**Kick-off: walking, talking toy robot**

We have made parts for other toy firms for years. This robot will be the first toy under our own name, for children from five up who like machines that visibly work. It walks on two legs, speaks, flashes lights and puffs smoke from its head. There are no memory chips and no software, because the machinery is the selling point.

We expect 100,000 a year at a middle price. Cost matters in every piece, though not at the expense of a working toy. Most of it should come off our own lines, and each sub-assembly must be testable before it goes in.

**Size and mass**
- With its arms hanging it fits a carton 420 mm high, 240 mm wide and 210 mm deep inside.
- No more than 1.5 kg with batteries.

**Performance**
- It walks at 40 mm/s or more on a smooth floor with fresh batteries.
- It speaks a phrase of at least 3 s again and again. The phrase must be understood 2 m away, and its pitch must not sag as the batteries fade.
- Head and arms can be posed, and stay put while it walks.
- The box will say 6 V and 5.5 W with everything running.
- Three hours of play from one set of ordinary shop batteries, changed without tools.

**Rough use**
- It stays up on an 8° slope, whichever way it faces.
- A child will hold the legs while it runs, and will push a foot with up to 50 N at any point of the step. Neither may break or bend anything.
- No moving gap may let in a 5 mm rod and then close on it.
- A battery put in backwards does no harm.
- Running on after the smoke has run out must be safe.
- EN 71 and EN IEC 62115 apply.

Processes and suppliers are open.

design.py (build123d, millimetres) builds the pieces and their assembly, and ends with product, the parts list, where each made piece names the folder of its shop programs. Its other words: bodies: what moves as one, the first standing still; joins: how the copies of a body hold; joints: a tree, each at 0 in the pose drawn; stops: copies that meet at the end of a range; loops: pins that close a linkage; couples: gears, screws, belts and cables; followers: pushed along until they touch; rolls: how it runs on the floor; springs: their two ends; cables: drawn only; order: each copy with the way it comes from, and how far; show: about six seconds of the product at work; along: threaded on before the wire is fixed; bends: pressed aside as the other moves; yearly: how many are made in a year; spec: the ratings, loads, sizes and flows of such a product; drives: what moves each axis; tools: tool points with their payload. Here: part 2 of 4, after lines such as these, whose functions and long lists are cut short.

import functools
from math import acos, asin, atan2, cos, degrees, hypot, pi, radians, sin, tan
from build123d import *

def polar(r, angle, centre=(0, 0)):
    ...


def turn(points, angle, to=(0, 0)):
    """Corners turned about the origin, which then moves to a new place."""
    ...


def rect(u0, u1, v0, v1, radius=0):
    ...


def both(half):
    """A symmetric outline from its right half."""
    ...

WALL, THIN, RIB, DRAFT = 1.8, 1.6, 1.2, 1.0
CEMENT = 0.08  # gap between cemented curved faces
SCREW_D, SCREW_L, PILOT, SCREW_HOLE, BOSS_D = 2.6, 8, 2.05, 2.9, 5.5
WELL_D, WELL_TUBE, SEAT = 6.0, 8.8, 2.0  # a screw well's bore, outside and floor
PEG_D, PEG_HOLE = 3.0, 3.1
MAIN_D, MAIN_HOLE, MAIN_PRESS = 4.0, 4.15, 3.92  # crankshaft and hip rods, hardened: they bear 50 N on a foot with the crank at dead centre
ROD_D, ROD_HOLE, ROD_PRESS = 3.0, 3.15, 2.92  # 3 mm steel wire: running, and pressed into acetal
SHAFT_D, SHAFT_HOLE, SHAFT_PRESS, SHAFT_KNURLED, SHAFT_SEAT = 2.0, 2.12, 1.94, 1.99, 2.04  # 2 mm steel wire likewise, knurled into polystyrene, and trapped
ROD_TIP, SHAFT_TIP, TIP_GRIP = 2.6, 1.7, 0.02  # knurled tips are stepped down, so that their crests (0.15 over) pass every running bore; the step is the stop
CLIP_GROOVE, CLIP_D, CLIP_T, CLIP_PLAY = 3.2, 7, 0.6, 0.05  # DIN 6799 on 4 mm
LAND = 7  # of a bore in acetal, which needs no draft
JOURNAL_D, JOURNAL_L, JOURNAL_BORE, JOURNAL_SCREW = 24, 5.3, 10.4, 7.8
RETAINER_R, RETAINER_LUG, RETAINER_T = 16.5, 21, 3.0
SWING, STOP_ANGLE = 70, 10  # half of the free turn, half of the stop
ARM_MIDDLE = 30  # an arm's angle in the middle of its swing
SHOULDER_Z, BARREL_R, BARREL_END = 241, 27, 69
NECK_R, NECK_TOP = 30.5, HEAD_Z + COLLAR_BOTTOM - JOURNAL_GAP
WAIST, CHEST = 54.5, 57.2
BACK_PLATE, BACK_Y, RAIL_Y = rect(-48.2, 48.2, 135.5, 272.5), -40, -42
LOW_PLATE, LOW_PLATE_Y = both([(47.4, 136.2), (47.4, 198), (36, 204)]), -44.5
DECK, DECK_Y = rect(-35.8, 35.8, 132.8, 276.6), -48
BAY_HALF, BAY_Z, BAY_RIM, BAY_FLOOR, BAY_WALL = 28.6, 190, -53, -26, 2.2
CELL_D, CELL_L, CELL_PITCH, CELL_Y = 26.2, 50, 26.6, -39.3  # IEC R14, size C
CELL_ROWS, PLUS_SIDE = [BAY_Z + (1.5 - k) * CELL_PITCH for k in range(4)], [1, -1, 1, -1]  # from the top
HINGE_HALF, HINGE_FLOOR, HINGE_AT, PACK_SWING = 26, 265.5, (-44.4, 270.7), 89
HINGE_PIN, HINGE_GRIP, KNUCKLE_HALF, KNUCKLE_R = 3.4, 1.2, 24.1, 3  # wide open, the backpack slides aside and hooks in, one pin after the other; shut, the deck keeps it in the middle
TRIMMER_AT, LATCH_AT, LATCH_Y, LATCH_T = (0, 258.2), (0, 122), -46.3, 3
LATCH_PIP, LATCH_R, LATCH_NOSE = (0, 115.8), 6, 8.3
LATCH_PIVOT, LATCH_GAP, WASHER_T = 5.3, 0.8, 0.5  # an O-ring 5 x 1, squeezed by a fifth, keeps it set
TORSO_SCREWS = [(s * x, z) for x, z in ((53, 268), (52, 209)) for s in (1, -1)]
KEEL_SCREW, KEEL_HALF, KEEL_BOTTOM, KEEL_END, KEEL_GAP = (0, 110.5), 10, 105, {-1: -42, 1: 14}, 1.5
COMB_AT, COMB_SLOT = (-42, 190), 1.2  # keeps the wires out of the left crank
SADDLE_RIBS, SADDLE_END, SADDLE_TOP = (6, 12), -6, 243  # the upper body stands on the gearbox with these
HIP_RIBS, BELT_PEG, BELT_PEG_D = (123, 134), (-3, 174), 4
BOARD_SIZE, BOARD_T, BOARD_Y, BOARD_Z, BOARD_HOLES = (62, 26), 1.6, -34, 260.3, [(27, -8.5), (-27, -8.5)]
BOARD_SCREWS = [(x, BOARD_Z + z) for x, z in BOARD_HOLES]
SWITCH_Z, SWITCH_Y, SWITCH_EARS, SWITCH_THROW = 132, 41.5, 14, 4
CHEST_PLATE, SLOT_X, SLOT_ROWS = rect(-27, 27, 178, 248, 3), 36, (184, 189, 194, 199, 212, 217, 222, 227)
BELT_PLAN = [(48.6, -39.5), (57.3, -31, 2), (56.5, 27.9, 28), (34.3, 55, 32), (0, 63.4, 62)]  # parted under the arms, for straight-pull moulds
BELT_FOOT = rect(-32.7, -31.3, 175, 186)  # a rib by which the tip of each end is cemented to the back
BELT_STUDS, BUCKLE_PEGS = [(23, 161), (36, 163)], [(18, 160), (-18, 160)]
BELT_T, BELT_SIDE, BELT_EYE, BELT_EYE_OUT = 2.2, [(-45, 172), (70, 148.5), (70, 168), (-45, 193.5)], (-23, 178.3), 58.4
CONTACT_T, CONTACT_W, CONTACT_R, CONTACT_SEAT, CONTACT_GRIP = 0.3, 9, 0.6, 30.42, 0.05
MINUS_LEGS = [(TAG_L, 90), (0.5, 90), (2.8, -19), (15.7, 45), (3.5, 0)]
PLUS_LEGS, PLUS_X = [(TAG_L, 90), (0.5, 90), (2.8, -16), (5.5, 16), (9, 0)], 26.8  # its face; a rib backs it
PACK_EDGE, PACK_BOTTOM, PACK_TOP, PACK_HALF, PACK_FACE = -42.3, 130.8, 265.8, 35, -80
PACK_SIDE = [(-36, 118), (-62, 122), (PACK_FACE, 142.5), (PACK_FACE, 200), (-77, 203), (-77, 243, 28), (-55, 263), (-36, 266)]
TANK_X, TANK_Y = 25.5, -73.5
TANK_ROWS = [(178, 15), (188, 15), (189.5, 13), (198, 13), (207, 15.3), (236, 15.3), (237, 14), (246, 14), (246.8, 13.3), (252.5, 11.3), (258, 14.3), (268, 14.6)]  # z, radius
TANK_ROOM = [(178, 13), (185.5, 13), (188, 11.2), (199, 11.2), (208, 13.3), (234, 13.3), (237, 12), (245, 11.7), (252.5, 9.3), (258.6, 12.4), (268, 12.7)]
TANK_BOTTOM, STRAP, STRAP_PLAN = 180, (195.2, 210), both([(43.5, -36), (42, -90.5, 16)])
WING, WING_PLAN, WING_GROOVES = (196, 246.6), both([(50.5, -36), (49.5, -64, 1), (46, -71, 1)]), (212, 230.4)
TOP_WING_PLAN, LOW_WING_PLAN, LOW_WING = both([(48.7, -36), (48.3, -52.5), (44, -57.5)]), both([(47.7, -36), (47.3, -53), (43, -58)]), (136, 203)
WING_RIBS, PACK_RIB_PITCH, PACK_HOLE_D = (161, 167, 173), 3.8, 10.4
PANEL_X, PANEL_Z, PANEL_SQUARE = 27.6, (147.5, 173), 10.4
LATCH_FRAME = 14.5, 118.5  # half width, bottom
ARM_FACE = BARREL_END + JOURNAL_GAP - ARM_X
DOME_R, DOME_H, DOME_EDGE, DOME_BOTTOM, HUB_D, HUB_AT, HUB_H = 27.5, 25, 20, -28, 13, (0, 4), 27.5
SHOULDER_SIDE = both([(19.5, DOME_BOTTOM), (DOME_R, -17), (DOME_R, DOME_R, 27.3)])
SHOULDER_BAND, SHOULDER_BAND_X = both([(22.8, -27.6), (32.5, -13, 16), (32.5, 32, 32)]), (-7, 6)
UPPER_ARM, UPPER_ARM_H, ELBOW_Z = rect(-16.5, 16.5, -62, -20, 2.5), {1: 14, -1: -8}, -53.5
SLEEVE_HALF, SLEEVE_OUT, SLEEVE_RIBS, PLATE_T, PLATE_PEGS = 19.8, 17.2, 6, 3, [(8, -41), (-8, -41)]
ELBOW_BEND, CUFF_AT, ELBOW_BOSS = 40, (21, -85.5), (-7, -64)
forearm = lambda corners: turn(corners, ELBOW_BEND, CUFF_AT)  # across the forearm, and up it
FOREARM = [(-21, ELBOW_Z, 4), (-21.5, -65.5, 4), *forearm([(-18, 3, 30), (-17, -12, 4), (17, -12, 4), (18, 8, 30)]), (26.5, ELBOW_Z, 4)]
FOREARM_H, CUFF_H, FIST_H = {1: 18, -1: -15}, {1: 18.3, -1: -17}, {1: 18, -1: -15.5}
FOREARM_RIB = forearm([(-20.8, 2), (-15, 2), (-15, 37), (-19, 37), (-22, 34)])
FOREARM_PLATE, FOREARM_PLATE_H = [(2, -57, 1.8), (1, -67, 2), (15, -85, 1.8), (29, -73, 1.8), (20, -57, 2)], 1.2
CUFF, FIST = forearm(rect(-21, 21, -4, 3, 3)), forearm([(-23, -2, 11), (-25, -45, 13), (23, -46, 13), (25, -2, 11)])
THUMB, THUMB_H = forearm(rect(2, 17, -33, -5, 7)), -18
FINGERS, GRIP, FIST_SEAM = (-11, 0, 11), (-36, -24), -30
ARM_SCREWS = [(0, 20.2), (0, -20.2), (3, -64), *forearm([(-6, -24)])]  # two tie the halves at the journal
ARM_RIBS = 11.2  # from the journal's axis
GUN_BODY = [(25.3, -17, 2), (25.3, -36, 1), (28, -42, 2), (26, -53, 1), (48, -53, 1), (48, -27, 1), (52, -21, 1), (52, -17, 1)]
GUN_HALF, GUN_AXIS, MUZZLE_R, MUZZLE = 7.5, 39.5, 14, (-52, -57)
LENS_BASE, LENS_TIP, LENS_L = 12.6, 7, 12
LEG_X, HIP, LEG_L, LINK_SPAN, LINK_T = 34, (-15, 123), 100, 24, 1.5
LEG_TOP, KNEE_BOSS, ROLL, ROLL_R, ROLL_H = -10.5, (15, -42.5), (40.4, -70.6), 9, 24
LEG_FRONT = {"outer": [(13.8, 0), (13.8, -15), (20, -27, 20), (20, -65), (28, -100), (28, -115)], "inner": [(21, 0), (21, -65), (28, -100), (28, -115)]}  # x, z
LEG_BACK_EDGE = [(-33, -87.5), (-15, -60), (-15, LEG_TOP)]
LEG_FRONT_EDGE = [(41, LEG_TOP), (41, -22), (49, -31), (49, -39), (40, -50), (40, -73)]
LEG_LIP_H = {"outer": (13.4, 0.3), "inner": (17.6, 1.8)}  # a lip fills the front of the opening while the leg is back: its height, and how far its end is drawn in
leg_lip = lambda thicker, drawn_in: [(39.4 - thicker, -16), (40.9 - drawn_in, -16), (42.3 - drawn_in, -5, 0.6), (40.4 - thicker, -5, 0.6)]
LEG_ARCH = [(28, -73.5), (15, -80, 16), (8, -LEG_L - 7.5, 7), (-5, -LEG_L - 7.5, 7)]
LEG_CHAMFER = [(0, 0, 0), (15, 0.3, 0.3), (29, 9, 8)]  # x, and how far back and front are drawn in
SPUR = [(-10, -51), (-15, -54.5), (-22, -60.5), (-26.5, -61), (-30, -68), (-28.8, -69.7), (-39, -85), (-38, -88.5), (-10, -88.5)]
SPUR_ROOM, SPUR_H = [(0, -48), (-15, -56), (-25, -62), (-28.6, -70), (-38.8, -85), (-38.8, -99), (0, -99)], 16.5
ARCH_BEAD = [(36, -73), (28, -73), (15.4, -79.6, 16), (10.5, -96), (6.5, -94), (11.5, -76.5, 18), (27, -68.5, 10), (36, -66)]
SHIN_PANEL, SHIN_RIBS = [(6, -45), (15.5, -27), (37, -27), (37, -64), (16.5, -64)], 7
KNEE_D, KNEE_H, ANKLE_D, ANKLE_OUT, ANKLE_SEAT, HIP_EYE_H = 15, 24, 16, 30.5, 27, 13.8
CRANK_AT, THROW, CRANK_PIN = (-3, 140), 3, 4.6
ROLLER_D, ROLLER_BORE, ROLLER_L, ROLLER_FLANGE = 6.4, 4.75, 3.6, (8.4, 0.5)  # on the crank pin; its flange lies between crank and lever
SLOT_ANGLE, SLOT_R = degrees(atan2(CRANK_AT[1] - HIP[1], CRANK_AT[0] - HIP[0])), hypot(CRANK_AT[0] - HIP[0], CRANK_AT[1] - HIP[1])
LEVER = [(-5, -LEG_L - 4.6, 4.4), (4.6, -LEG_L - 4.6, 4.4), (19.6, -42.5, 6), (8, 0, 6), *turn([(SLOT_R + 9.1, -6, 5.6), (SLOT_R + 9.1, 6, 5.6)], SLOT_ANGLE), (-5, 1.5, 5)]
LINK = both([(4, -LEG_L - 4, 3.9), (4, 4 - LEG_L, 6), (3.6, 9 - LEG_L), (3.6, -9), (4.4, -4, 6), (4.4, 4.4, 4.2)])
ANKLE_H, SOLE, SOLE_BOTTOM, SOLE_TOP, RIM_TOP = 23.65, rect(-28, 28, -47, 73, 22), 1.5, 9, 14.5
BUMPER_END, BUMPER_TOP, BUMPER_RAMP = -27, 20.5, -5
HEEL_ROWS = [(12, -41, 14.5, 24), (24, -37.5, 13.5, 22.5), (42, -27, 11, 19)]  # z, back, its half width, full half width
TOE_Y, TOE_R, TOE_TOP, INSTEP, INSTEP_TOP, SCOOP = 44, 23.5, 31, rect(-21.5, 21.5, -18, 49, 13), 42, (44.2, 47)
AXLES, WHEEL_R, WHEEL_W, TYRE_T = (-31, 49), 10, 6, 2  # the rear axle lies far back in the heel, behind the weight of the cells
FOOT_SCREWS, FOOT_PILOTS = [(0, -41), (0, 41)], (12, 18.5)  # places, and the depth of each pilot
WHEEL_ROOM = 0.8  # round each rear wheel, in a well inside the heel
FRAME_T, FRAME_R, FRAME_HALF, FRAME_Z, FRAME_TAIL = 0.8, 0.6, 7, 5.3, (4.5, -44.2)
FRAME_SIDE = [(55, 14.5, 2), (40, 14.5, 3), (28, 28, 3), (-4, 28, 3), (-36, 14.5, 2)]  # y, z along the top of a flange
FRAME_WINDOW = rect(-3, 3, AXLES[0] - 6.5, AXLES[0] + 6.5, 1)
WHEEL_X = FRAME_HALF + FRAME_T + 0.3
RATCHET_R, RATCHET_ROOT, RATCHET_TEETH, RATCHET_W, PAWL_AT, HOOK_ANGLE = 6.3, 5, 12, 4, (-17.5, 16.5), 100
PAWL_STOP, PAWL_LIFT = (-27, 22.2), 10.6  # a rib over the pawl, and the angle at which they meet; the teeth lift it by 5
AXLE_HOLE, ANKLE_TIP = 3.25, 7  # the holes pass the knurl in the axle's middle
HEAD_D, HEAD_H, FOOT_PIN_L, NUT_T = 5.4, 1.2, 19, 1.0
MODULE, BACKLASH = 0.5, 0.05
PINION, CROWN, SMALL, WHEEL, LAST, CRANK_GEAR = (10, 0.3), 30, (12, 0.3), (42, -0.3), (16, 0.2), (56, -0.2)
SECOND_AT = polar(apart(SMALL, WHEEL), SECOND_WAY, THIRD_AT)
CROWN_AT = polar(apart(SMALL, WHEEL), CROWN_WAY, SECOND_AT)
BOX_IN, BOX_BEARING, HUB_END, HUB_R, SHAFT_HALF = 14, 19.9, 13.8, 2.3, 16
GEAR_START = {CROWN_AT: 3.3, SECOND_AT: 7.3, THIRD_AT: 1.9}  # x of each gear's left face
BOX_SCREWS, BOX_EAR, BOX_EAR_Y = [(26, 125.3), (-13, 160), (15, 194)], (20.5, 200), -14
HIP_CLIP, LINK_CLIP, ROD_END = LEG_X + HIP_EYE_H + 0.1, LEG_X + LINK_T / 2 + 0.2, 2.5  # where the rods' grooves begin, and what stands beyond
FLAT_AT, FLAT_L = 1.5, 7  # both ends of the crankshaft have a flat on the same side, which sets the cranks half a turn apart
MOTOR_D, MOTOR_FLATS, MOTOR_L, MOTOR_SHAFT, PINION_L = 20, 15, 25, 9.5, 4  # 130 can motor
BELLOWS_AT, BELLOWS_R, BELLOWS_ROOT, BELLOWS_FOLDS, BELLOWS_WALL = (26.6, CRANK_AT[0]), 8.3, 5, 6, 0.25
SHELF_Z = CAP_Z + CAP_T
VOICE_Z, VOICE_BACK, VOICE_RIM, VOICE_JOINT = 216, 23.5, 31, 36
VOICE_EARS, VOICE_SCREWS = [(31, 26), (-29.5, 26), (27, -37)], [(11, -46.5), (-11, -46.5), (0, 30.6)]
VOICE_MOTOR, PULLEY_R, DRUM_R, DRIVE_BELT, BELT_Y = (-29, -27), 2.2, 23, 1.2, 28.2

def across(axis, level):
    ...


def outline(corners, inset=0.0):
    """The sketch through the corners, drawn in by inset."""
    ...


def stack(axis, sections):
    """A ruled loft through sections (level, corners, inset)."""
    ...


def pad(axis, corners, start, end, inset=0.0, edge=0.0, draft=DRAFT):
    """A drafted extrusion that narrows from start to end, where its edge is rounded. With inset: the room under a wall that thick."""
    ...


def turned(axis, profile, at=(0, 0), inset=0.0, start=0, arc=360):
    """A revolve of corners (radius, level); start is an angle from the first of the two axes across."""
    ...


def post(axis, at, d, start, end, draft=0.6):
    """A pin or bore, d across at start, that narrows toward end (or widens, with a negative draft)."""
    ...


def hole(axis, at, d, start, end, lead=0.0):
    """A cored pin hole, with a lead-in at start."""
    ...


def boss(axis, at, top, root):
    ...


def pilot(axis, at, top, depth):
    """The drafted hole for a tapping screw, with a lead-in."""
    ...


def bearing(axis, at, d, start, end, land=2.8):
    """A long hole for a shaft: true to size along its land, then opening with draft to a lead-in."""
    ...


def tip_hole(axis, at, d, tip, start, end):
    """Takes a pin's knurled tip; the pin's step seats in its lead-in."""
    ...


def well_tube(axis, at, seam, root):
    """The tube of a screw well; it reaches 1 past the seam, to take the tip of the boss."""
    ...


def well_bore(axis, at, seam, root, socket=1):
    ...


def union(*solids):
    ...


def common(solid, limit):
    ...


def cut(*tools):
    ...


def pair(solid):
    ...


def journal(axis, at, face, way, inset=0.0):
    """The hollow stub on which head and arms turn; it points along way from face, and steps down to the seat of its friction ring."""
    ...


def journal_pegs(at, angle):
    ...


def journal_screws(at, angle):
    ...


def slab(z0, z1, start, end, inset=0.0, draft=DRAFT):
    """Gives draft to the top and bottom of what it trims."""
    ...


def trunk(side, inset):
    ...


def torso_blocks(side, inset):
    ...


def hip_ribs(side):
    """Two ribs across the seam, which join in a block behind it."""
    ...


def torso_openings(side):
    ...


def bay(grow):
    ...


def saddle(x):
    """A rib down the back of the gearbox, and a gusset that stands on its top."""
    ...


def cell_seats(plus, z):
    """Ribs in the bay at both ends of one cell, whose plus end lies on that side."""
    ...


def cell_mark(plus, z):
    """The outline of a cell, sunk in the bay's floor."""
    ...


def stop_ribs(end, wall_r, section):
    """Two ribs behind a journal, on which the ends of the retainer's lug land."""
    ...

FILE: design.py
def make_rear_torso():
    stops = [
        *(rib for each in stop_ribs(BARREL_END, BARREL_R, lambda levels, sides: rect(*levels, *(SHOULDER_Z + side for side in sides))) for rib in pair(each)),
        *stop_ribs(NECK_TOP, NECK_R, lambda levels, sides: rect(*sides, *levels)),
    ]
    recess = lambda grow: rect(-HINGE_HALF - grow, HINGE_HALF + grow, HINGE_FLOOR - grow, 290, 1.5 + grow)
    mounts = [(s * BOX_EAR[0], BOX_EAR[1]) for s in (1, -1)]
    backing = lambda x, z, top, root: pad("y", rect(x - 0.65, x + 0.65, z - 2.5, z + 2.5), top, root, draft=-0.6)
    x, z = COMB_AT
    comb = pad("y", rect(-56, x + 3, z - 0.5, z + 0.5), -6, -45, draft=-0.6).cut(pad("y", rect(x - COMB_SLOT / 2, x + COMB_SLOT / 2, z - 2, z + 2), -13.5, -5, draft=-0.6))
    with BuildPart() as rear:
        add(union(*torso_blocks(-1, 0)))
        add([*hip_ribs(-1), pad("y", rect(0.5 - KEEL_HALF, KEEL_HALF - 0.5, KEEL_BOTTOM + 0.5, 116), -41, -43.6), pad("y", bay(BAY_WALL), DECK_Y + 1, BAY_RIM)])
        add(pair(common(trunk(-1, -1.2), pad("y", [(49.5, 243), (51.5, 243), (55, 214.5), (53, 214.5)], -15, -42))))
        add([rail for x0, x1, z1 in ((44.2, 47.2, 248), (36.4, 38.4, 271)) for rail in pair(pad("y", rect(x0, x1, 199, z1), BACK_Y + 0.5, RAIL_Y, draft=3))])
        add([post("y", TRIMMER_AT, 8.8, DECK_Y + 1, DECK_Y - 2, 3), post("y", LATCH_PIP, 3.6, -42.5, -45.4, 8)])
        add([post("y", LATCH_AT, 8.6, -42, LATCH_Y + LATCH_GAP, 3), post("y", LATCH_AT, LATCH_PIVOT, LATCH_Y + LATCH_GAP, LATCH_Y - LATCH_T)])
        kept = [
            pad("y", bay(WALL), DECK_Y, BAY_FLOOR + WALL),
            pad("y", recess(WALL), DECK_Y, BACK_Y + WALL),
            *(well_tube("y", at, -1, -45) for at in TORSO_SCREWS),
            well_tube("y", KEEL_SCREW, -1, -45),
            *(boss("y", at, BOARD_Y, DECK_Y) for at in BOARD_SCREWS),
            *(boss("y", at, BOX_EAR_Y, BAY_FLOOR) for at in mounts),
            boss("y", LATCH_AT, -38, -43),
            backing(BELLOWS_AT[0] + 3.65, SHELF_Z + 4.9, BELLOWS_AT[1] + 2, DECK_Y),  # shuts the pump's spout into its slot
            backing(VOICE_MOTOR[0] + 3.5, VOICE_Z + VOICE_MOTOR[1], VOICE_BACK - MOTOR_L - 2.4, BAY_FLOOR),  # and the voice motor into its seat
            comb,
            *stops,
            *(rib for x in SADDLE_RIBS for rib in saddle(x)),
        ]
        cut(union(*torso_blocks(-1, WALL)).cut(*kept))
        cut(pad("y", bay(0), BAY_RIM - 1, BAY_FLOOR, draft=0.7), pad("y", recess(0), DECK_Y - 1, BACK_Y), *torso_openings(-1))
        cut(*(well_bore("y", at, -1, -46) for at in TORSO_SCREWS), well_bore("y", KEEL_SCREW, -KEEL_GAP, -46, 0))
        cut(*(pilot("y", at, BOARD_Y, -12) for at in BOARD_SCREWS), *(pilot("y", at, BOX_EAR_Y, -10) for at in mounts), pilot("y", LATCH_AT, LATCH_Y - LATCH_T, 9.5))
        cut(*pair(pad("y", rect(HINGE_HALF - 1.2, HINGE_HALF + 3.4, HINGE_AT[1] - 1.95, HINGE_AT[1] + 1.95), BACK_Y + 3, DECK_Y + WALL)))  # seats for the backpack's pins
        cut(*pair(pad("y", rect(HINGE_HALF - 1.3, HINGE_HALF + 3.5, HINGE_AT[1] - 3.6, HINGE_AT[1] + 3), BACK_Y + 3, BACK_Y - 2.2)))  # and the windows that core them
        add(pair(pad("y", rect(KNUCKLE_HALF - 4, KNUCKLE_HALF + 0.2, HINGE_AT[1] - 2, HINGE_AT[1] + 2), BACK_Y + 0.5, HINGE_AT[0] + KNUCKLE_R + 0.2, draft=3)))  # back its cheeks
        add([rib for plus, z in zip(PLUS_SIDE, CELL_ROWS) for rib in cell_seats(plus, z)])
        cut(*(cell_mark(plus, z) for plus, z in zip(PLUS_SIDE, CELL_ROWS)))
        cut(*(slot for z in CELL_ROWS for slot in pair(pad("y", rect(CONTACT_SEAT, CONTACT_SEAT + 1.7, z - CONTACT_W / 2 - 0.3, z + CONTACT_W / 2 + 0.3), BAY_RIM - 0.1, DECK_Y + 2.2, draft=0.6))))
        cut(post("y", TRIMMER_AT, 6.4, DECK_Y - 2.5, DECK_Y - 1, 3), pad("y", turn(rect(-1.8, 1.8, -1.8, 1.8), 20, TRIMMER_AT), DECK_Y - 2, DECK_Y + 3))
        cut(*pair(pad("y", rect(53, 60, HIP_RIBS[0] + 2.3, HIP_RIBS[1] - 2.3), 0, -6.5)), *pair(pad("x", rect(BELT_PEG[0] - 2.05, 5, BELT_PEG[1] - 2.05, BELT_PEG[1] + 2.05, 2), WAIST - 4, WAIST + 1, draft=0)))
    return rear.part


def make_front_torso():
    voice = [(x, VOICE_Z + z) for x, z in VOICE_EARS]
    switch = [(s * SWITCH_EARS, SWITCH_Z) for s in (1, -1)]
    with BuildPart() as front:
        add(union(*torso_blocks(1, 0)))
        add(pad("y", rect(-5.8, 5.8, KEEL_BOTTOM + 0.2, KEEL_SCREW[1], 2), 5, 50.4, draft=0.6))
        add([*hip_ribs(1), common(trunk(1, -1.2), pad("y", CHEST_PLATE, 45, 70)), *pair(common(trunk(1, -1), pad("y", [(42, 176), (45.5, 176), (50, 232), (46, 232)], 25, 70)))])
        kept = [
            *(boss("y", at, -1, 45) for at in TORSO_SCREWS),
            *(pad("y", rect(*sorted((x, x * 1.1)), z - 3, z + 3), 40, 0.5) for x, z in TORSO_SCREWS),
            well_tube("y", KEEL_SCREW, 1, 55),
            *(boss("y", at, VOICE_RIM, 60) for at in voice),
            *(boss("y", at, SWITCH_Y, 52) for at in switch),
        ]
        cut(*(block.cut(*kept) for block in torso_blocks(1, WALL)))
        add([boss("y", at, -1, 0) for at in TORSO_SCREWS])
        cut(*torso_openings(1), *(hole("y", at, PEG_HOLE, 50, 62) for at in BUCKLE_PEGS))
        cut(*(pilot("y", at, -1, 18.5) for at in TORSO_SCREWS), *(pilot("y", at, VOICE_RIM, 18) for at in voice), *(pilot("y", at, SWITCH_Y, 8) for at in switch))
        cut(pilot("y", KEEL_SCREW, KEEL_GAP, 10), post("y", KEEL_SCREW, WELL_D, KEEL_GAP + 9, 55, -0.6))
        cut(pad("y", rect(-2.7 - SWITCH_THROW / 2, 2.7 + SWITCH_THROW / 2, SWITCH_Z - 2.3, SWITCH_Z + 2.3, 0.5), 47, 54, draft=-DRAFT))
        cut(*(slot for z in SLOT_ROWS for slot in pair(pad("y", rect(SLOT_X - 4, SLOT_X + 3, z - 1.1, z + 1.1, 1), 42, 60, draft=-DRAFT))))
        cut(*(pad("y", rect(x - 1.2, x + 1.2, 259.5, 268.5, 1), 36, 58, draft=-DRAFT) for x in range(-15, 16, 6)))
    return front.part


def make_backpack():
    def tank(rows):
        return stack("z", [(z, [(TANK_X - r - 1.8, -36), (TANK_X - r, TANK_Y - r, r - 0.4), (TANK_X + r, TANK_Y - r, r - 0.4), (TANK_X + r + 1.8, -36)], 0) for z, r in rows])

    def storey(plan, span, inset, rows=None):
        return common(stack("z", [(z, plan, inset + step) for z, step in rows or ((span[0] - 1, 0), (span[1] + 1, 0))]), slab(*span, PACK_EDGE, -95, inset))

    def skin(inset):
        grooves = [(WING[0] - 1, 0), *((z + dz, step) for z in WING_GROOVES for dz, step in ((-2.4, 0), (-1.6, 0.9), (1.6, 0.9), (2.4, 0))), (WING[1] + 1, 0)]
        middle = common(stack("x", [(x, PACK_SIDE, inset) for x in (-40, 40)]), pad("y", rect(-PACK_HALF - 0.6, PACK_HALF + 0.6, PACK_BOTTOM, 280), PACK_EDGE, -95, inset))
        top = union(*pair(tank(TANK_ROOM if inset else TANK_ROWS)), stack("z", [(z, TOP_WING_PLAN, inset) for z in (240, 268)]))
        wings = storey(WING_PLAN, WING, inset, [(WING[0] - 1, 0.5), (WING[1] + 1, 0.5)] if inset else grooves)
        return union(middle, common(top, slab(TANK_BOTTOM, PACK_TOP, PACK_EDGE, -95, inset)), storey(STRAP_PLAN, STRAP, inset), wings, storey(LOW_WING_PLAN, LOW_WING, inset))

    rib = [(-60, 186), (-79.3, 186), (-77, 203), *PACK_SIDE[5:7], (-50, 250)]
    plate = lambda corners, height: pad("y", corners, PACK_FACE + 0.5, PACK_FACE - height, draft=8)
    with BuildPart() as pack:
        add(skin(0))
        add([stack("x", [(k * PACK_RIB_PITCH + dx, rib, step) for dx, step in ((-1.6, 0.3), (-0.6, -1.1), (0.6, -1.1), (1.6, 0.3))]) for k in range(-2, 3)])
        add([piece for z in WING_RIBS for piece in pair(pad("y", rect(33, 45.5, z - 1.9, z + 1.9), -55, -61.3, draft=6))])
        add([plate(rect(-21.2, 21.2, 154.4, 187), 0.9), plate(both([(21, 143.5), (21, 152.8), (11.7, 152.8), (11.7, 148.6)]), 1)])
        add([plate(rect(k * 3.1 - 1, k * 3.1 + 1, 149.8, 153.2), 1) for k in range(-3, 4)])
        half = PANEL_SQUARE / 2
        for x in (PANEL_X, -PANEL_X):
            add([plate(rect(x - half + 0.2, x + half - 0.2, *PANEL_Z), 0.6), *(plate(rect(x - half, x + half, z - half + 0.8, z + half), 1.3) for z in PANEL_Z)])
            add([post("y", (x, z + 0.4), 6.4, PACK_FACE, PACK_FACE - 2.2, 15) for z in PANEL_Z])
            cut(*(post("y", (x + dx, z + 0.4 + dz), 1.1, PACK_FACE - 1.5, PACK_FACE - 0.8, 10) for z in PANEL_Z for dx in (-3.7, 3.7) for dz in (-3.4, 3.4)))
        cut(*(post("y", (x, z), 1.1, PACK_FACE - 1.2, PACK_FACE - 0.5, 10) for x in (-19.2, 19.2) for z in (145.2, 151)))
        cut(skin(WALL).cut(*pair(pad("y", rect(7.5, 8.5, CELL_ROWS[-1] - 7, CELL_ROWS[0] + 7), CELL_Y - CELL_D / 2 - 0.3, -92, draft=-0.6))))  # two ribs keep the cells in
        clear = lambda corners, y: stack("y", [(-30, corners, -0.2), (y - 0.3, corners, 0.35)])
        cut(clear(rect(-35.6, 35.6, 132.6, 280), DECK_Y), clear(both([(55, 133), (55, 198.6), (36, 204.8)]), LOW_PLATE_Y))
        cut(post("y", (0, TRIMMER_AT[1] - 0.8), PACK_HOLE_D, -52, -80, -DRAFT))
        cut(post("y", (0, sum(STRAP) / 2), 2.6, STRAP_PLAN[1][1] - 0.2, STRAP_PLAN[1][1] + 0.3, 20))
        # The hinge's knuckle, with a cheek and a pin at each end, and the frame round the latch
        (y, z), root, end = HINGE_AT, DECK_Y - 0.3, HINGE_HALF + HINGE_GRIP
        knuckle = [(root - 3, PACK_TOP - 1.5), (root - 3, z + KNUCKLE_R - 0.2, 3.5), (y + KNUCKLE_R, z + KNUCKLE_R, KNUCKLE_R - 0.2), (y + KNUCKLE_R, z - KNUCKLE_R + 0.2, KNUCKLE_R - 0.3), (root, z - KNUCKLE_R), (root, PACK_TOP - 1.5)]
        sides = union(*(pad("y", rect(-KNUCKLE_HALF, KNUCKLE_HALF, 260, 280), y, far) for far in (root - 4, y + 4)))
        add(common(pad("x", knuckle, -30, 30, draft=0), sides).cut(pad("y", rect(2.4 - KNUCKLE_HALF, KNUCKLE_HALF - 2.4, z - 4, z + 0.9), y + 4, root)))
        for start, r in ((90, HINGE_PIN / 2), (-90, HINGE_PIN / 2 - 0.02)):
            add(pair(turned("x", [(0, KNUCKLE_HALF - 1), (r, KNUCKLE_HALF - 1), (r, end - 0.3), (r - 0.3, end), (0, end)], HINGE_AT, start=start, arc=180)))
        (half, bottom), inside, tab = LATCH_FRAME, LATCH_NOSE + 0.6, LATCH_AT[1] + LATCH_R + 0.5
        add(pad("y", both([(inside, tab, 2.5), (inside, bottom, 0.8), (half, bottom, 1.5), (half, PACK_BOTTOM + 1)]), -44.2, LATCH_Y + 0.2))
        cut(pad("y", rect(-40, 40, 120, 140), -40, -44.2, draft=0))
    return pack.part


def make_latch():
    """Its nose lies 1.8 over the backpack's tab; a quarter turn either way leaves the tab 0.5 clear."""
    with BuildPart() as latch:
        add(pad("y", both([(LATCH_R, -LATCH_R, 5.8), (LATCH_R, 2, 5), (2.6, LATCH_NOSE, 2.2)]), 0, -LATCH_T, edge=0.6))
        add([pad("y", rect(-1, 1, z0, z1, 0.6), -LATCH_T + 0.5, -LATCH_T - 2.5, draft=3) for z0, z1 in ((3.8, 7.4), (-5.4, -3.8))])
        cut(hole("y", (0, 0), LATCH_PIVOT + 0.2, 1, -6))
    return latch.part


def belt_wrap(inset):
    return pad("z", both(BELT_PLAN), 140, 200, inset, draft=0)


def belt_strip(low, high, side):
    """A slanting layer of the belt's height, drafted along y for the front (side 1) and along x for an end."""
    (y0, b0), (y1, b1), (_, t1), (_, t0) = BELT_SIDE
    at = lambda f: ((y0, b0 + f * (t0 - b0)), (y1, b1 + f * (t1 - b1)))
    return pad("x", [*at(low), *at(high)[::-1]], 45 if side < 0 else -70, 70, draft=0.6 * (side < 0))


def make_right_belt_end():
    with BuildPart() as end:
        add([common(belt_wrap(0), belt_strip(0, 1, -1)), common(belt_wrap(-0.6), belt_strip(0.05, 0.17, -1)), common(belt_wrap(-0.6), belt_strip(0.83, 0.95, -1))])
        add(pad("x", turn(rect(-6, 6, -5.5, 5.5, 1), -12, BELT_EYE), 55, BELT_EYE_OUT, draft=8))
        add(pad("x", rect(-45, 0, 140, 200), 49, 70), mode=Mode.INTERSECT)
        cut(belt_wrap(BELT_T), post("x", BELT_EYE, 6.8, 50, 60))
        add(post("x", BELT_PEG, BELT_PEG_D, 56, WAIST - 2.5))
        add(common(belt_wrap(1), pad("x", BELT_FOOT, 57, 44, draft=0.6)).cut(trunk(-1, -CEMENT)))
    return end.part


def make_front_belt():
    with BuildPart() as belt:
        add(common(belt_wrap(0), belt_strip(0, 1, 1)))
        add(common(belt_wrap(-1.5), pad("y", rect(-14, 14, 153, 167.5, 2), 50, 70)))
        add([common(belt_wrap(-0.8), post("y", (s * x, z), 9, 44, 68, 2)) for x, z in BELT_STUDS for s in (1, -1)])
        add(pad("z", rect(-70, 70, 0.1, 80), 140, 200, draft=0), mode=Mode.INTERSECT)
        cut(belt_wrap(BELT_T))
        add([post("y", at, PEG_D, 58.5, 53) for at in BUCKLE_PEGS])
    return belt.part


def make_left_belt_end():
    return make_right_belt_end().mirror(Plane.YZ)


def folded(legs, thickness, radius, width):
    """A strip that starts along x with its underside on z = 0; a positive bend folds it up."""
    at, heading, under, over = Vector(0, 0), 0, [], []
    for length, bend in [(0, 0), *legs]:
        at += Vector(*polar(length, heading))
        inner, outer = (radius, radius + thickness) if bend > 0 else (radius + thickness, radius)
        run = outer * abs(tan(radians(bend / 2)))
        corner = at + Vector(*polar(run, heading))
        across_strip = Vector(*polar(thickness / cos(radians(bend / 2)), heading + bend / 2 + 90))
        under.append((corner.X, corner.Y, outer if bend else 0))
        over.append(((corner + across_strip).X, (corner + across_strip).Y, inner if bend else 0))
        heading += bend
        at = corner + Vector(*polar(run, heading))
    return pad("y", under + over[::-1], -width / 2, width / 2, draft=0)


def contact(legs):
    with BuildPart() as strip:
        add(folded(legs, CONTACT_T, CONTACT_R, CONTACT_W))
        cut(hole("z", (2, 0), 1.6, -0.1, CONTACT_T + 0.1))  # the wire's eye
    return strip.part


def make_minus_leaf():
    return contact(MINUS_LEGS)


def make_plus_plate():
    return contact(PLUS_LEGS)


def make_board():
    with BuildPart() as board:
        with BuildSketch():
            RectangleRounded(*BOARD_SIZE, 1.5)
            with Locations(*BOARD_HOLES):
                Circle(SCREW_HOLE / 2, mode=Mode.SUBTRACT)
            with Locations((0, TRIMMER_AT[1] - BOARD_Z)):
                Circle(2, mode=Mode.SUBTRACT)
        extrude(amount=BOARD_T)
    return board.part


def make_retainer():
    notch = SWING + STOP_ANGLE
    rim = lambda r: [(r - 1.2, 0), (r, 0.7), (r, RETAINER_T)]  # leads the torso's wall in
    with BuildPart() as disc:
        add(turned("z", [(0, 0), *rim(RETAINER_R), (0, RETAINER_T)]))
        add(turned("z", [(RETAINER_R - 2, 0), *rim(RETAINER_LUG), (RETAINER_R - 2, RETAINER_T)], start=notch, arc=360 - 2 * notch))
        add([post("z", (0, 0), JOURNAL_BORE - 0.2, 0, -1.5, 5), *(post("z", at, PEG_D, 0, -2.2) for at in journal_pegs((0, 0), 0))])  # the pegs take the torque at the stops
        cut(post("z", (0, 0), JOURNAL_BORE - 2.1, RETAINER_T, -3, DRAFT), *(hole("z", at, SCREW_HOLE, RETAINER_T, -1) for at in journal_screws((0, 0), 0)))
    return disc.part


# ---- Arms
def dome(inset):
    half = [(DOME_R + 0.1, -5), (DOME_R - 0.4, DOME_H, DOME_EDGE)]
    cap = turned("x", [(0, -5), *half, (0, DOME_H)], inset=inset, arc=180)
    section = lambda h, w, r: [(-5, w + 0.1), (h, w - 0.4, r), (h, 0.4 - w, r), (-5, -w - 0.1)]
    rows = [(0, DOME_H, DOME_R, DOME_EDGE), (-7, DOME_H, DOME_R, DOME_EDGE), (-17, DOME_H - 1.5, DOME_R, 17), (DOME_BOTTOM - 1, 16.5, 18.8, 5)]
    return common(union(cap, stack("z", [(z, section(h, w, r), inset) for z, h, w, r in rows])), pad("x", rect(-40, 40, DOME_BOTTOM, 40), 0, 40, inset))


def forearm_taper(side, inset):
    return pad("y", [(-side, -50), (FOREARM_H[side] + 2 * side, -50), (FOREARM_H[side] - 6 * side, -110), (-side, -110)], -40, 60, draft=0).translate((-side * inset, 0, 0))


@functools.cache
def arm_skin(side, inset):
    limbs = [
        pad("x", UPPER_ARM, 0, UPPER_ARM_H[side], inset, 1.5),
        common(pad("x", FOREARM, 0, FOREARM_H[side], inset, 2.5), forearm_taper(side, inset)),
        pad("x", CUFF, 0, CUFF_H[side], inset, 2),
        pad("x", FIST, 0, FIST_H[side], inset, 9),
    ]
    if side < 0:
        return union(*limbs, pad("x", THUMB, 0, THUMB_H, inset, 3), pad("x", SHOULDER_SIDE, 0, ARM_FACE, inset), journal("x", (0, 0), ARM_FACE, -1, inset))
    studs = [post("x", at, d - 2 * inset, 10, top - inset, 2) for at, d, top in ((HUB_AT, HUB_D, HUB_H), (ELBOW_BOSS, 11, 22))]
    return union(*limbs, dome(inset), *studs)


def arm_half(side, gun):
    screws = journal_screws((0, 0), 180 - ARM_MIDDLE)
    floor = ARM_FACE - JOURNAL_L
    with BuildPart() as half:
        add(arm_skin(side, 0))
        add(pad("x", FOREARM_RIB, 0, 6 * side, draft=3))
        if side > 0:
            add([common(pad("x", FOREARM_PLATE, 14, FOREARM_H[1] + FOREARM_PLATE_H, draft=12), forearm_taper(1, -FOREARM_PLATE_H)), post("x", forearm([(0, -0.5)])[0], 6.6, 17, 20.6, 3)])
            cut(pad("x", turn(rect(-4.4, 4.4, -0.8, 0.8), -20, ELBOW_BOSS), 22.5, 21.3, draft=5))
            add(common(dome(-0.6), pad("x", rect(-7.5, 7.5, -19, -5), 18, 30, draft=3)))
            for scoop in (rect(9, 36, -19, 11, 7), rect(-36, -9, -19, 11, 7)):
                cut(pad("x", scoop, 9, 30, draft=-DRAFT).cut(dome(0.5)))
            for t in FINGERS:
                cut(pad("x", forearm(rect(t - 0.6, t + 0.6, -47, -22, 0.5)), 9, 20, draft=-3).cut(pad("x", FIST, 0, FIST_H[1], 0.6, 9)))
            if not gun:
                cut(pad("x", forearm(rect(-28, FINGERS[0] - 2, FIST_SEAM - 0.4, FIST_SEAM + 0.4)), -0.1, 20, draft=-0.6).cut(pad("x", FIST, -0.2, FIST_H[1], 0.5, 9)))
            cut(arm_skin(side, WALL).cut(*(boss("x", at, -1, DOME_H) for at in ARM_SCREWS)))
            add([boss("x", at, -1, 0) for at in ARM_SCREWS])
            cut(*(pilot("x", at, -1, 16) for at in ARM_SCREWS))
        else:
            spans = [rect(s * ARM_RIBS - 0.6, s * ARM_RIBS + 0.6, ELBOW_Z - 6, 30) for s in (1, -1)] + [rect(-30, 30, s * ARM_RIBS - 0.6, s * ARM_RIBS + 0.6) for s in (1, -1)]
            ribs = [pad("x", span, -0.2, -16, draft=-0.6).cut(post("x", (0, 0), 30, ARM_FACE + 0.5, -20)) for span in spans]
            cut(arm_skin(side, WALL).cut(*ribs, *(well_tube("x", at, -1, -20) for at in ARM_SCREWS), *(boss("x", at, floor + 8, floor) for at in screws)))
            cut(*(well_bore("x", at, -1, -20) for at in ARM_SCREWS), *(pilot("x", at, floor, 9) for at in screws))
            cut(post("x", (0, 0), JOURNAL_BORE, floor, floor + 9), *(hole("x", at, PEG_HOLE, -10, -5) for at in PLATE_PEGS))
            cut(*(hole("x", at, PEG_HOLE, floor, floor + 3, 0.2) for at in journal_pegs((0, 0), 180 - ARM_MIDDLE)))
        if gun:
            cut(pad("x", forearm(rect(18, 28, GRIP[0] - 0.2, GRIP[1] + 0.2)), 0, 4.1 * side))
    return half.part


def make_right_outer_arm():
    return arm_half(1, True)


def make_right_inner_arm():
    return arm_half(-1, True)


def make_left_outer_arm():
    return arm_half(1, False).mirror(Plane.YZ)


def make_left_inner_arm():
    return arm_half(-1, False).mirror(Plane.YZ)


def make_shoulder_band():
    x0, x1 = SHOULDER_BAND_X
    with BuildPart() as band:
        add(pad("x", SHOULDER_BAND, x0, x1, edge=1))
        cut(pad("x", SHOULDER_BAND, x0, x1, WALL))
        cut(pad("x", SHOULDER_SIDE, x0 - 1, x1 + 1, -CEMENT - 0.12, draft=0.8))
    return band.part


def ribbed(start, end, half):
    """Rounded ribs, one over the other, between the dome and the elbow."""
    top, bottom = DOME_BOTTOM - 0.3, ELBOW_Z + 0.3
    pitch = (top - bottom) / SLEEVE_RIBS
    way = 1 if end > start else -1
    ribs = [pad("x", rect(-half, half, bottom + k * pitch + 0.1, bottom + (k + 1) * pitch - 0.1, 1.7), start, end, edge=1.2, draft=0.6) for k in range(SLEEVE_RIBS)]
    return union(pad("x", rect(-half + 1.3, half - 1.3, bottom + 1, top - 1, 1), start, end - 1.1 * way), *ribs)


def make_arm_sleeve():
    with BuildPart() as sleeve:
        add(ribbed(UPPER_ARM_H[-1], SLEEVE_OUT, SLEEVE_HALF + 0.3))
        cut(pad("x", rect(-16.75, 16.75, -62, -20), UPPER_ARM_H[-1], UPPER_ARM_H[1], draft=0.6))
    return sleeve.part


def make_ribbed_plate():
    with BuildPart() as plate:
        add(ribbed(UPPER_ARM_H[-1], UPPER_ARM_H[-1] - PLATE_T, SLEEVE_HALF + 0.3))
        add([post("x", at, PEG_D, UPPER_ARM_H[-1], UPPER_ARM_H[-1] + 3) for at in PLATE_PEGS])
    return plate.part

def gun_half(side):
    """About the cuff, with the forearm along z."""
    def skin(inset):
        return union(pad("x", GUN_BODY, 0, side * GUN_HALF, inset), pad("x", rect(17 - 3 * inset, 30, *GRIP), 0, side * 4, inset))

    back, front = MUZZLE
    disc = turned("z", [(0, back + 0.8), (MUZZLE_R, back - 0.4, 1), (MUZZLE_R, front + 1, 1), (6, front + 0.2), (5.2, front - 2), (0, front - 2.5)], (0, GUN_AXIS), start=-90 * side, arc=180)
    with BuildPart() as half:
        add(skin(0))
        add([disc, pad("x", rect(10, 28, front + 2.2, back + 1.6, 1.5), 0, side * 1.8, draft=3), pad("x", rect(9.5, 19, front + 1.4, back + 2.4, 2), 0, side * 2.8, edge=1.2)])
        lugs = [rect(17, 20.3, GRIP[0] - 2, GRIP[0] + 1), rect(17, 21.95, GRIP[1] - 1, GRIP[1] + 2), rect(24.25, 26, GRIP[1] - 1, GRIP[1] + 2)]
        add([pad("x", rect(28, 32.5, z - 0.5, z + 0.5), side * (GUN_HALF - 0.2), side * (GUN_HALF + 0.3), draft=10) for z in (-35, -37.2, -39.4)])
        add([post("x", at, 2.2, side * (GUN_HALF - 0.2), side * (GUN_HALF + 0.5), 20) for at in ((32.5, -26), (31.5, -49.5))])
        add([pad("x", lug, 0, side * 4) for lug in lugs])  # the wall of the fist lies between them
        cut(turned("z", [(0, back - 0.6), (9, back - 1.5), (9, front + 2), (0, front + 1.4)], (0, GUN_AXIS), start=90 * side))
        cut(skin(THIN), hole("z", (0, GUN_AXIS), 6, back + 2, front - 3), hole("z", (0, GUN_AXIS), LENS_BASE - 3.2, GUN_BODY[0][1] + 1, GUN_BODY[0][1] - 3))
        cut(pad("x", rect(36, 45.5, -50, -31, 0.6), side * (GUN_HALF + 1), side * (GUN_HALF - 0.5)), *(hole("x", (41, z), 3.6, side * 4, side * 9) for z in (-35, -40.5, -46)))
    return half.part


def make_gun_right():
    return gun_half(1)


def make_gun_left():
    return gun_half(-1)


def make_gun_lens():
    spigot = LENS_BASE / 2 - 1.65
    with BuildPart() as lens:
        add(turned("z", [(0, LENS_L), (LENS_TIP / 2, LENS_L, 1), (LENS_BASE / 2 - 0.6, 1.5), (LENS_BASE / 2, 1.2), (LENS_BASE / 2 + 0.1, 0), (spigot, 0), (spigot - 0.05, -3), (0, -3)]))
        cut(turned("z", [(0, LENS_L - 1.5), (2, LENS_L - 1.5, 0.8), (2.52, 3), (2.58, -3), (0, -3)]))
    return lens.part


# ---- Legs
@functools.cache
def leg_half(kind):
    """The half on the +x side of the seam."""
    def side_view(lower):
        shift = lambda edge, by: [(y + by, z) for y, z in edge]
        return lambda back, front: shift(LEG_BACK_EDGE, back) + shift(LEG_FRONT_EDGE, -front) + lower(back, front)

    def skin(inset, lower):
        rows = [(x, side_view(lower)(back, front), inset + x * tan(radians(DRAFT))) for x, back, front in LEG_CHAMFER]
        flare = pad("y", [(-5, 0), *LEG_FRONT[kind], (-5, -115)], -60, 70, draft=0).translate((-inset, 0, 0))
        return union(common(stack("x", rows), flare), post("x", ROLL, 2 * (ROLL_R - inset), 0, ROLL_H - inset, DRAFT), pad("x", SPUR_ROOM if inset else SPUR, 0, SPUR_H, inset, draft=7))

    ankle, face, gap = (0, -LEG_L), LEG_FRONT[kind][-3][0], LINK_T / 2
    eye = [(-2, LEG_TOP - 1), (2, LEG_TOP - 1), (2, -4), (4.2, -2.5, 2), (4.2, 4.2, 4), (-4.2, 4.2, 4), (-4.2, -2.5, 2), (-2, -4)]
    with BuildPart() as half:
        add(skin(0, lambda back, front: LEG_ARCH))
        add([pad("x", ARCH_BEAD, 18, 25.6, draft=3), pad("x", eye, gap + 0.1, HIP_EYE_H - 0.1, draft=0.6)])
        add([post("x", KNEE_BOSS, KNEE_D, face - 1, KNEE_H, 6), post("x", ankle, ANKLE_D, 24, ANKLE_OUT, 6)])
        height, back = LEG_LIP_H[kind]
        add(stack("x", [(x, leg_lip(back, back * x / height), x * tan(radians(DRAFT))) for x in (0, height)]))
        if kind == "outer":
            border = stack("x", [(face - 1, SHIN_PANEL, -1.5), (face + 1, SHIN_PANEL, -1)]).cut(stack("x", [(face - 2, SHIN_PANEL, 0.3), (face + 2, SHIN_PANEL, -0.1)]))
            add(common(border, pad("x", rect(0, 15, -62, -29), face - 1, face + 2, draft=5)))
            ribs = [pad("x", rect(y - 1.45, y + 1.45, -70, -20), face - 1, face + 0.8, draft=25) for y in (34.6 - 3.5 * k for k in range(SHIN_RIBS + 1))]
            add([common(rib, pad("x", SHIN_PANEL, face - 2, face + 2, draft=0)) for rib in ribs])
        kept = [post("x", KNEE_BOSS, WELL_TUBE, gap if kind == "outer" else 14.2, 25, -0.6), boss("x", KNEE_BOSS, gap, 15)]
        kept += [post("x", ankle, 7, FRAME_HALF + FRAME_T + 0.2, 30, -0.6), post("x", ankle, WELL_TUBE, ANKLE_SEAT - WALL, 31, -0.6)]
        room = union(skin(WALL, lambda back, front: [(40 - front, -125), (-45 + back, -125)]), post("x", ankle, ANKLE_D - 2 * WALL, 22, ANKLE_OUT - WALL, 2))
        cut(room.cut(*kept))
        cut(pad("x", rect(-8, LINK_SPAN + 7, LEG_TOP - 4, LEG_TOP + 0.5), 0, gap + 0.3), post("x", ROLL, 9, ROLL_H + 1, ROLL_H - 0.6, 30))
        cut(bearing("x", (0, 0), MAIN_HOLE, gap, HIP_EYE_H), post("x", ankle, WELL_D, ANKLE_OUT + 1, ANKLE_SEAT, 2))
        if kind == "outer":
            cut(well_bore("x", KNEE_BOSS, gap, 30, 0), bearing("x", ankle, ROD_HOLE, FRAME_HALF, ANKLE_SEAT))
        else:
            cut(pilot("x", KNEE_BOSS, gap, 14), post("x", KNEE_BOSS, WELL_D + 0.3, KNEE_H + 1, 16, 2))
            cut(tip_hole("x", ankle, ROD_D, ROD_TIP, ANKLE_SEAT - ANKLE_TIP, ANKLE_SEAT), bearing("x", ankle, ROD_D + 0.05, ANKLE_SEAT - ANKLE_TIP, FRAME_HALF))
    return half.part


def make_right_outer_leg():
    return leg_half("outer")


def make_left_inner_leg():
    return leg_half("inner")


def make_left_outer_leg():
    return leg_half("outer").mirror(Plane.YZ)


def make_right_inner_leg():
    return leg_half("inner").mirror(Plane.YZ)


LINK_HOLES = [((0, 0), MAIN_HOLE), ((0, -LEG_L), ROD_HOLE)]
LEVER_HOLES = [*LINK_HOLES, (KNEE_BOSS, SCREW_HOLE)]
SLOT_W, SLOT_ENDS = ROLLER_D + 0.2, [polar(SLOT_R + s * (THROW + 0.3), SLOT_ANGLE) for s in (-1, 1)]


def make_leg_lever():
    with BuildPart() as lever:
        with BuildSketch():
            add(Face(outline(LEVER)))
            for at, d in LEVER_HOLES:
                with Locations(at):
                    Circle(d / 2, mode=Mode.SUBTRACT)
            SlotCenterPoint(polar(SLOT_R, SLOT_ANGLE), SLOT_ENDS[1], SLOT_W, mode=Mode.SUBTRACT)
        extrude(amount=LINK_T)
    return lever.part


def make_leg_link():
    with BuildPart() as link:
        with BuildSketch():
            add(Face(outline(LINK)))
            for at, d in LINK_HOLES:
                with Locations(at):
                    Circle(d / 2, mode=Mode.SUBTRACT)
        extrude(amount=LINK_T)
    return link.part


# ---- Feet
def foot_skin(inset):
    base = SOLE_TOP - 3 * inset
    heel = stack("z", [(z - inset * (z > 40), both([(w, -5 - z / 50), (w, back + 17), (b, back)]), inset) for z, back, b, w in [(base, *HEEL_ROWS[0][1:]), *HEEL_ROWS[1:]]])
    section = [(TOE_R, base), (TOE_R - 1, TOE_TOP, 16)]
    toe = union(turned("z", [(0, base), *section, (0, TOE_TOP)], (0, TOE_Y), inset, arc=180), stack("y", [(y, both(section), inset) for y in (-12, TOE_Y)]))
    instep = pad("z", INSTEP, SOLE_TOP, INSTEP_TOP, inset, 7, 5).cut(hole("x", SCOOP, 2 * (ROLL_R + 1 + inset), -30, 30))
    ramp = [(-60, 0), (BUMPER_RAMP, 0), (BUMPER_RAMP - 0.3, RIM_TOP - 0.5), (BUMPER_END, BUMPER_TOP + 0.5), (-60, BUMPER_TOP + 0.5)]
    bumper = common(pad("z", SOLE, SOLE_TOP, BUMPER_TOP, inset + 0.4, 3.5), pad("x", ramp, -40, 40, inset, draft=0))
    return union(pad("z", SOLE, SOLE_TOP, RIM_TOP, inset, 1.5), bumper, heel, toe, instep)


def make_foot_upper():
    knob = common(pad("x", rect(BUMPER_END - 4.5, BUMPER_END + 4.5, 4, 18, 4.4), 24, 31, draft=0), pad("z", rect(0, 29.3, -40, 0), SOLE_TOP, 20, draft=2))
    seat, inner, outer = FRAME_Z + FRAME_T, WHEEL_X - WHEEL_ROOM, WHEEL_X + WHEEL_W + WHEEL_ROOM
    well = turned("x", [(0, inner), (WHEEL_R + WHEEL_ROOM, inner + 0.4), (WHEEL_R + WHEEL_ROOM, outer - 0.4, 1.2), (0, outer)], (AXLES[0], WHEEL_R))
    with BuildPart() as upper:
        add([foot_skin(0), *pair(knob)])
        pawl_stop = pad("z", rect(-0.6, 0.6, FOOT_SCREWS[0][1], PAWL_STOP[0]), PAWL_STOP[1], 45, draft=-0.6)
        cut(foot_skin(WALL).cut(pawl_stop, *(boss("z", at, seat, 45) for at in FOOT_SCREWS)))
        add([boss("z", at, seat, SOLE_TOP + 1) for at in FOOT_SCREWS])
        cut(*(pilot("z", at, seat, depth) for at, depth in zip(FOOT_SCREWS, FOOT_PILOTS)), *pair(well))
        cut(pad("z", rect(-30, 30, -4.3, 4.3, 1), ANKLE_H - 4.4, 50, draft=-DRAFT), pad("z", rect(-2, 2, -10, LINK_SPAN + 8, 1), 30, 50, draft=-DRAFT))
    return upper.part


def make_sole():
    with BuildPart() as sole:
        add(pad("z", SOLE, SOLE_TOP, SOLE_BOTTOM, 0.2, 3.2))
        seats = [post("z", at, WELL_TUBE, FRAME_Z, SOLE_BOTTOM, -3) for at in FOOT_SCREWS] + [pad("z", rect(-6, 6, y - 0.8, y + 0.8), SOLE_BOTTOM, FRAME_Z) for y in (-8, 10, 28)]
        cut(pad("z", SOLE, SOLE_TOP, SOLE_BOTTOM, 0.2 + WALL, 3.2).cut(*seats))
        for x, y in ((s * (28 - WALL - 0.9), y) for s in (1, -1) for y in (-10, 36)):  # these find the upper's rim
            add(pad("z", rect(x - 0.8, x + 0.8, y - 4, y + 4), SOLE_BOTTOM + 1.5, SOLE_TOP + 1.5))
        cut(*(window for y in AXLES for window in pair(pad("z", rect(WHEEL_X - 0.6, WHEEL_X + WHEEL_W + 0.8, y - 8.6, y + 8.6, 1), 0, 4))))
        cut(*(hole("z", at, SCREW_HOLE, 0, 7) for at in FOOT_SCREWS), *(post("z", at, WELL_D - 0.4, 0, FRAME_Z - THIN) for at in FOOT_SCREWS))
    return sole.part


FRAME_HOLES = [*((at, ROD_HOLE) for at in ((0, ANKLE_H), (LINK_SPAN, ANKLE_H), PAWL_AT)), *(((y, WHEEL_R), AXLE_HOLE) for y in AXLES)]


def make_foot_frame():
    out, (front, *_), (back, *_) = FRAME_HALF + FRAME_T, FRAME_SIDE[0], FRAME_SIDE[-1]
    channel = both([(out, FRAME_Z, FRAME_R + FRAME_T), (out, 40), (FRAME_HALF, 40), (FRAME_HALF, FRAME_Z + FRAME_T, FRAME_R)])
    with BuildPart() as frame:
        add(pad("y", channel, back, front, draft=0))
        add(pad("x", [(back, 0), (front, 0), *FRAME_SIDE], -10, 10, draft=0), mode=Mode.INTERSECT)
        add(pad("z", both([(FRAME_TAIL[0], back), (FRAME_TAIL[0], FRAME_TAIL[1], 2)]), FRAME_Z, FRAME_Z + FRAME_T, draft=0))
        cut(*(hole("x", at, d, -10, 10) for at, d in FRAME_HOLES), *(hole("z", at, SCREW_HOLE, 0, 10) for at in FOOT_SCREWS), pad("z", FRAME_WINDOW, 0, 10, draft=0))
    return frame.part


def wheel(radius):
    with BuildPart() as disc:
        add(turned("x", [(0, 0), (radius, 0, 0.4), (radius - 0.07, WHEEL_W, 0.4), (0, WHEEL_W)]))
        cut(turned("x", [(3, WHEEL_W), (3.2, 2), (radius - 2, 2), (radius - 1.8, WHEEL_W)]), tip_hole("x", (0, 0), ROD_D, ROD_TIP, 0, WHEEL_W))
    return disc.part


def make_front_wheel():
    return wheel(WHEEL_R)


def make_rear_wheel():
    return wheel(WHEEL_R - TYRE_T)


def make_tyre():  # stretched by 5% on its wheel
    with BuildPart() as tyre:
        add(turned("x", [(WHEEL_R - TYRE_T - 0.4, 0.2), (WHEEL_R, 0.2, 0.5), (WHEEL_R - 0.07, WHEEL_W - 0.2, 0.5), (WHEEL_R - TYRE_T - 0.47, WHEEL_W - 0.2)]))
    return tyre.part


def make_ratchet():
    pitch, hub_end = 360 / RATCHET_TEETH, FRAME_HALF - 0.2  # its hubs centre it between the frame's flanges
    teeth = [polar(r, HOOK_ANGLE + k * pitch + a) for k in range(RATCHET_TEETH) for r, a in ((RATCHET_R, -5), (RATCHET_R, -1), (RATCHET_ROOT, -1), (RATCHET_ROOT, 8))]
    with BuildPart() as ratchet:
        add([pad("x", teeth, -RATCHET_W / 2 + 0.5, RATCHET_W / 2 - 0.5, draft=0), *(post("x", (0, 0), 5.6, 0, s * hub_end) for s in (1, -1))])
        cut(bearing("x", (0, 0), ROD_PRESS, -hub_end, hub_end, LAND))
    return ratchet.part


def make_pawl():
    """A hook that drops behind the ratchet's teeth by its own weight. A rib in the foot keeps it from tipping over."""
    axle = (AXLES[0] - PAWL_AT[0], WHEEL_R - PAWL_AT[1])
    on = lambda r, a: polar(r, HOOK_ANGLE + a, axle)
    hook = [(0, -1.2), on(RATCHET_R + 1, -35), on(RATCHET_R + 0.5, 0), on(RATCHET_ROOT + 0.02, 0), on(RATCHET_ROOT + 0.02, 6), on(RATCHET_R + 1.3, 19), (*on(RATCHET_R + 3.6, 12), 1.5), (*on(RATCHET_R + 4, -25), 6), (0, 1.8)]
    with BuildPart() as pawl:
        add([pad("x", hook, -1.4, 1.4, draft=0), *(post("x", (0, 0), 5.8, 0, s * (FRAME_HALF - 0.3)) for s in (1, -1))])
        cut(bearing("x", (0, 0), ROD_HOLE, 0.3 - FRAME_HALF, FRAME_HALF, LAND))
    return pawl.part


def pin_end(d, tip=None):
    """Corners (radius, distance from the end) of a pointed end; tip: diameter and length, where it is stepped down."""
    r = (tip[0] if tip else d) / 2
    return [(0, 0), (r - 0.3, 0), (r, 0.3), *([(r, tip[1] - (d / 2 - r)), (d / 2, tip[1])] if tip else [])]


def pin_profile(d, length, head=0.0, tip=None, collar=None):
    """Cut from wire, along -z from under its head; without a head both ends are alike. collar: its diameter, and how far down it begins and ends."""
    r = d / 2
    top = [(0, HEAD_H), (head / 2 - 0.3, HEAD_H), (head / 2, HEAD_H - 0.3), (head / 2, 0), (r, 0)] if head else [(radius, -down) for radius, down in pin_end(d, tip)]
    middle = [(r, -collar[1]), (collar[0] / 2, -collar[1]), (collar[0] / 2, -collar[2]), (r, -collar[2])] if collar else []
    return [*top, *middle, *((radius, up - length) for radius, up in pin_end(d, tip)[::-1])]


def wire_pin(profile, grooves=(), flats=()):
    """grooves: spans that take E-clips; flats: spans that are flattened on the +y side."""
    with BuildPart() as pin:
        add(turned("z", profile))
        for span in grooves:
            cut(turned("z", rect(CLIP_GROOVE / 2, MAIN_D, *span)))
        for span in flats:
            cut(pad("z", rect(-MAIN_D, MAIN_D, FLAT_AT, MAIN_D), *span, draft=0))
    return pin.part


def clip_groove(half, x):
    """The span of a groove that begins at x and runs outward, on a shaft whose top lies at x = half."""
    return sorted((x - half, x + (CLIP_T + CLIP_PLAY) * (1 if x > 0 else -1) - half))


def rod(clip):
    """The profile and grooves of a rod with a clip at each end."""
    return pin_profile(MAIN_D, 2 * (clip + ROD_END)), [clip_groove(clip + ROD_END, s * clip) for s in (1, -1)]


AXLE_HALF = WHEEL_X + WHEEL_W
AXLE = pin_profile(ROD_D, 2 * AXLE_HALF, tip=(ROD_TIP, WHEEL_W))
FOOT_PIN = pin_profile(ROD_D, FOOT_PIN_L, HEAD_D)
ANKLE_PIN = pin_profile(ROD_D, 2 * ANKLE_SEAT, HEAD_D, (ROD_TIP, ANKLE_TIP))


def make_axle():
    return wire_pin(AXLE)


def make_foot_pin():
    return wire_pin(FOOT_PIN)


def make_ankle_pin():
    return wire_pin(ANKLE_PIN)


def make_hip_rod():
    return wire_pin(*rod(HIP_CLIP))


def make_link_rod():
    return wire_pin(*rod(LINK_CLIP))


# ---- Gearbox
def teeth(gear, start, end, axis="x"):
    """An involute spur gear of 20 degrees, with a tooth on the first axis across."""
    count, shift = gear
    pitch, involute = MODULE * count / 2, lambda a: tan(a) - a
    base, tip, root = pitch * cos(radians(20)), pitch + MODULE * (1 + shift - 0.1 * (count < 14)), pitch - MODULE * (1.25 - shift)
    width = (MODULE * (pi / 2 + 2 * shift * tan(radians(20))) - BACKLASH) / (2 * pitch) + involute(radians(20))
    foot = max(base, root)
    flank = lambda r, middle, hand: Vector(*polar(r, middle + hand * degrees(width - involute(acos(min(base / r, 1))))))
    edges = []
    for middle in (360 * k / count for k in range(count)):
        up, down = ([flank(r, middle, hand) for r in (foot, (foot + tip) / 2, tip)] for hand in (-1, 1))
        gap = [down[0], *([flank(root, middle, 1), flank(root, middle + 360 / count, -1)] if root < base else []), flank(foot, middle + 360 / count, -1)]
        edges += [Edge.make_three_point_arc(*up), Edge.make_line(up[2], down[2]), Edge.make_three_point_arc(*down[::-1]), *map(Edge.make_line, gap, gap[1:])]
    return Solid.extrude(Face(across(axis, start) * Wire(edges)), across(axis, end).origin - across(axis, start).origin)


def hub(start, end):
    return post("x", (0, 0), 2 * HUB_R, start, end)


def make_motor_pinion():
    with BuildPart() as pinion:
        add(teeth(PINION, 0, PINION_L, "z"))
        cut(hole("z", (0, 0), SHAFT_PRESS, PINION_L, 0, 0.2))
    return pinion.part


def make_crown_gear():
    start, line = GEAR_START[CROWN_AT], MODULE * (PINION[0] / 2 + PINION[1])

    def section(thick, angle):
        half = lambda x: thick / 2 + (x - line) * tan(radians(angle))
        return [(x, s * half(x)) for x, s in ((line - 0.4, 1), (start + 0.1, 1), (start + 0.1, -1), (line - 0.4, -1))]

    tooth = stack("y", [(r, section(thick, angle), 0) for r, thick, angle in ((7.3, 0.62, 17), (8.5, 0.62, 27))])
    with BuildPart() as crown:
        add([hole("x", (0, 0), 17.4, start, start + THIN), post("x", (0, 0), 7.6, start, 10.3), teeth(SMALL, 10.3, HUB_END)])
        add([tooth.rotate(Axis.X, 360 * k / CROWN) for k in range(CROWN)])
        cut(bearing("x", (0, 0), SHAFT_HOLE, start, HUB_END, LAND))
    return crown.part


def make_second_gear():
    with BuildPart() as gear:
        add([teeth(SMALL, GEAR_START[SECOND_AT], 10.8), teeth(WHEEL, 10.8, 13.3), hub(13.3, HUB_END)])
        cut(hole("x", (0, 0), SHAFT_HOLE, GEAR_START[SECOND_AT], HUB_END, 0.2))
    return gear.part
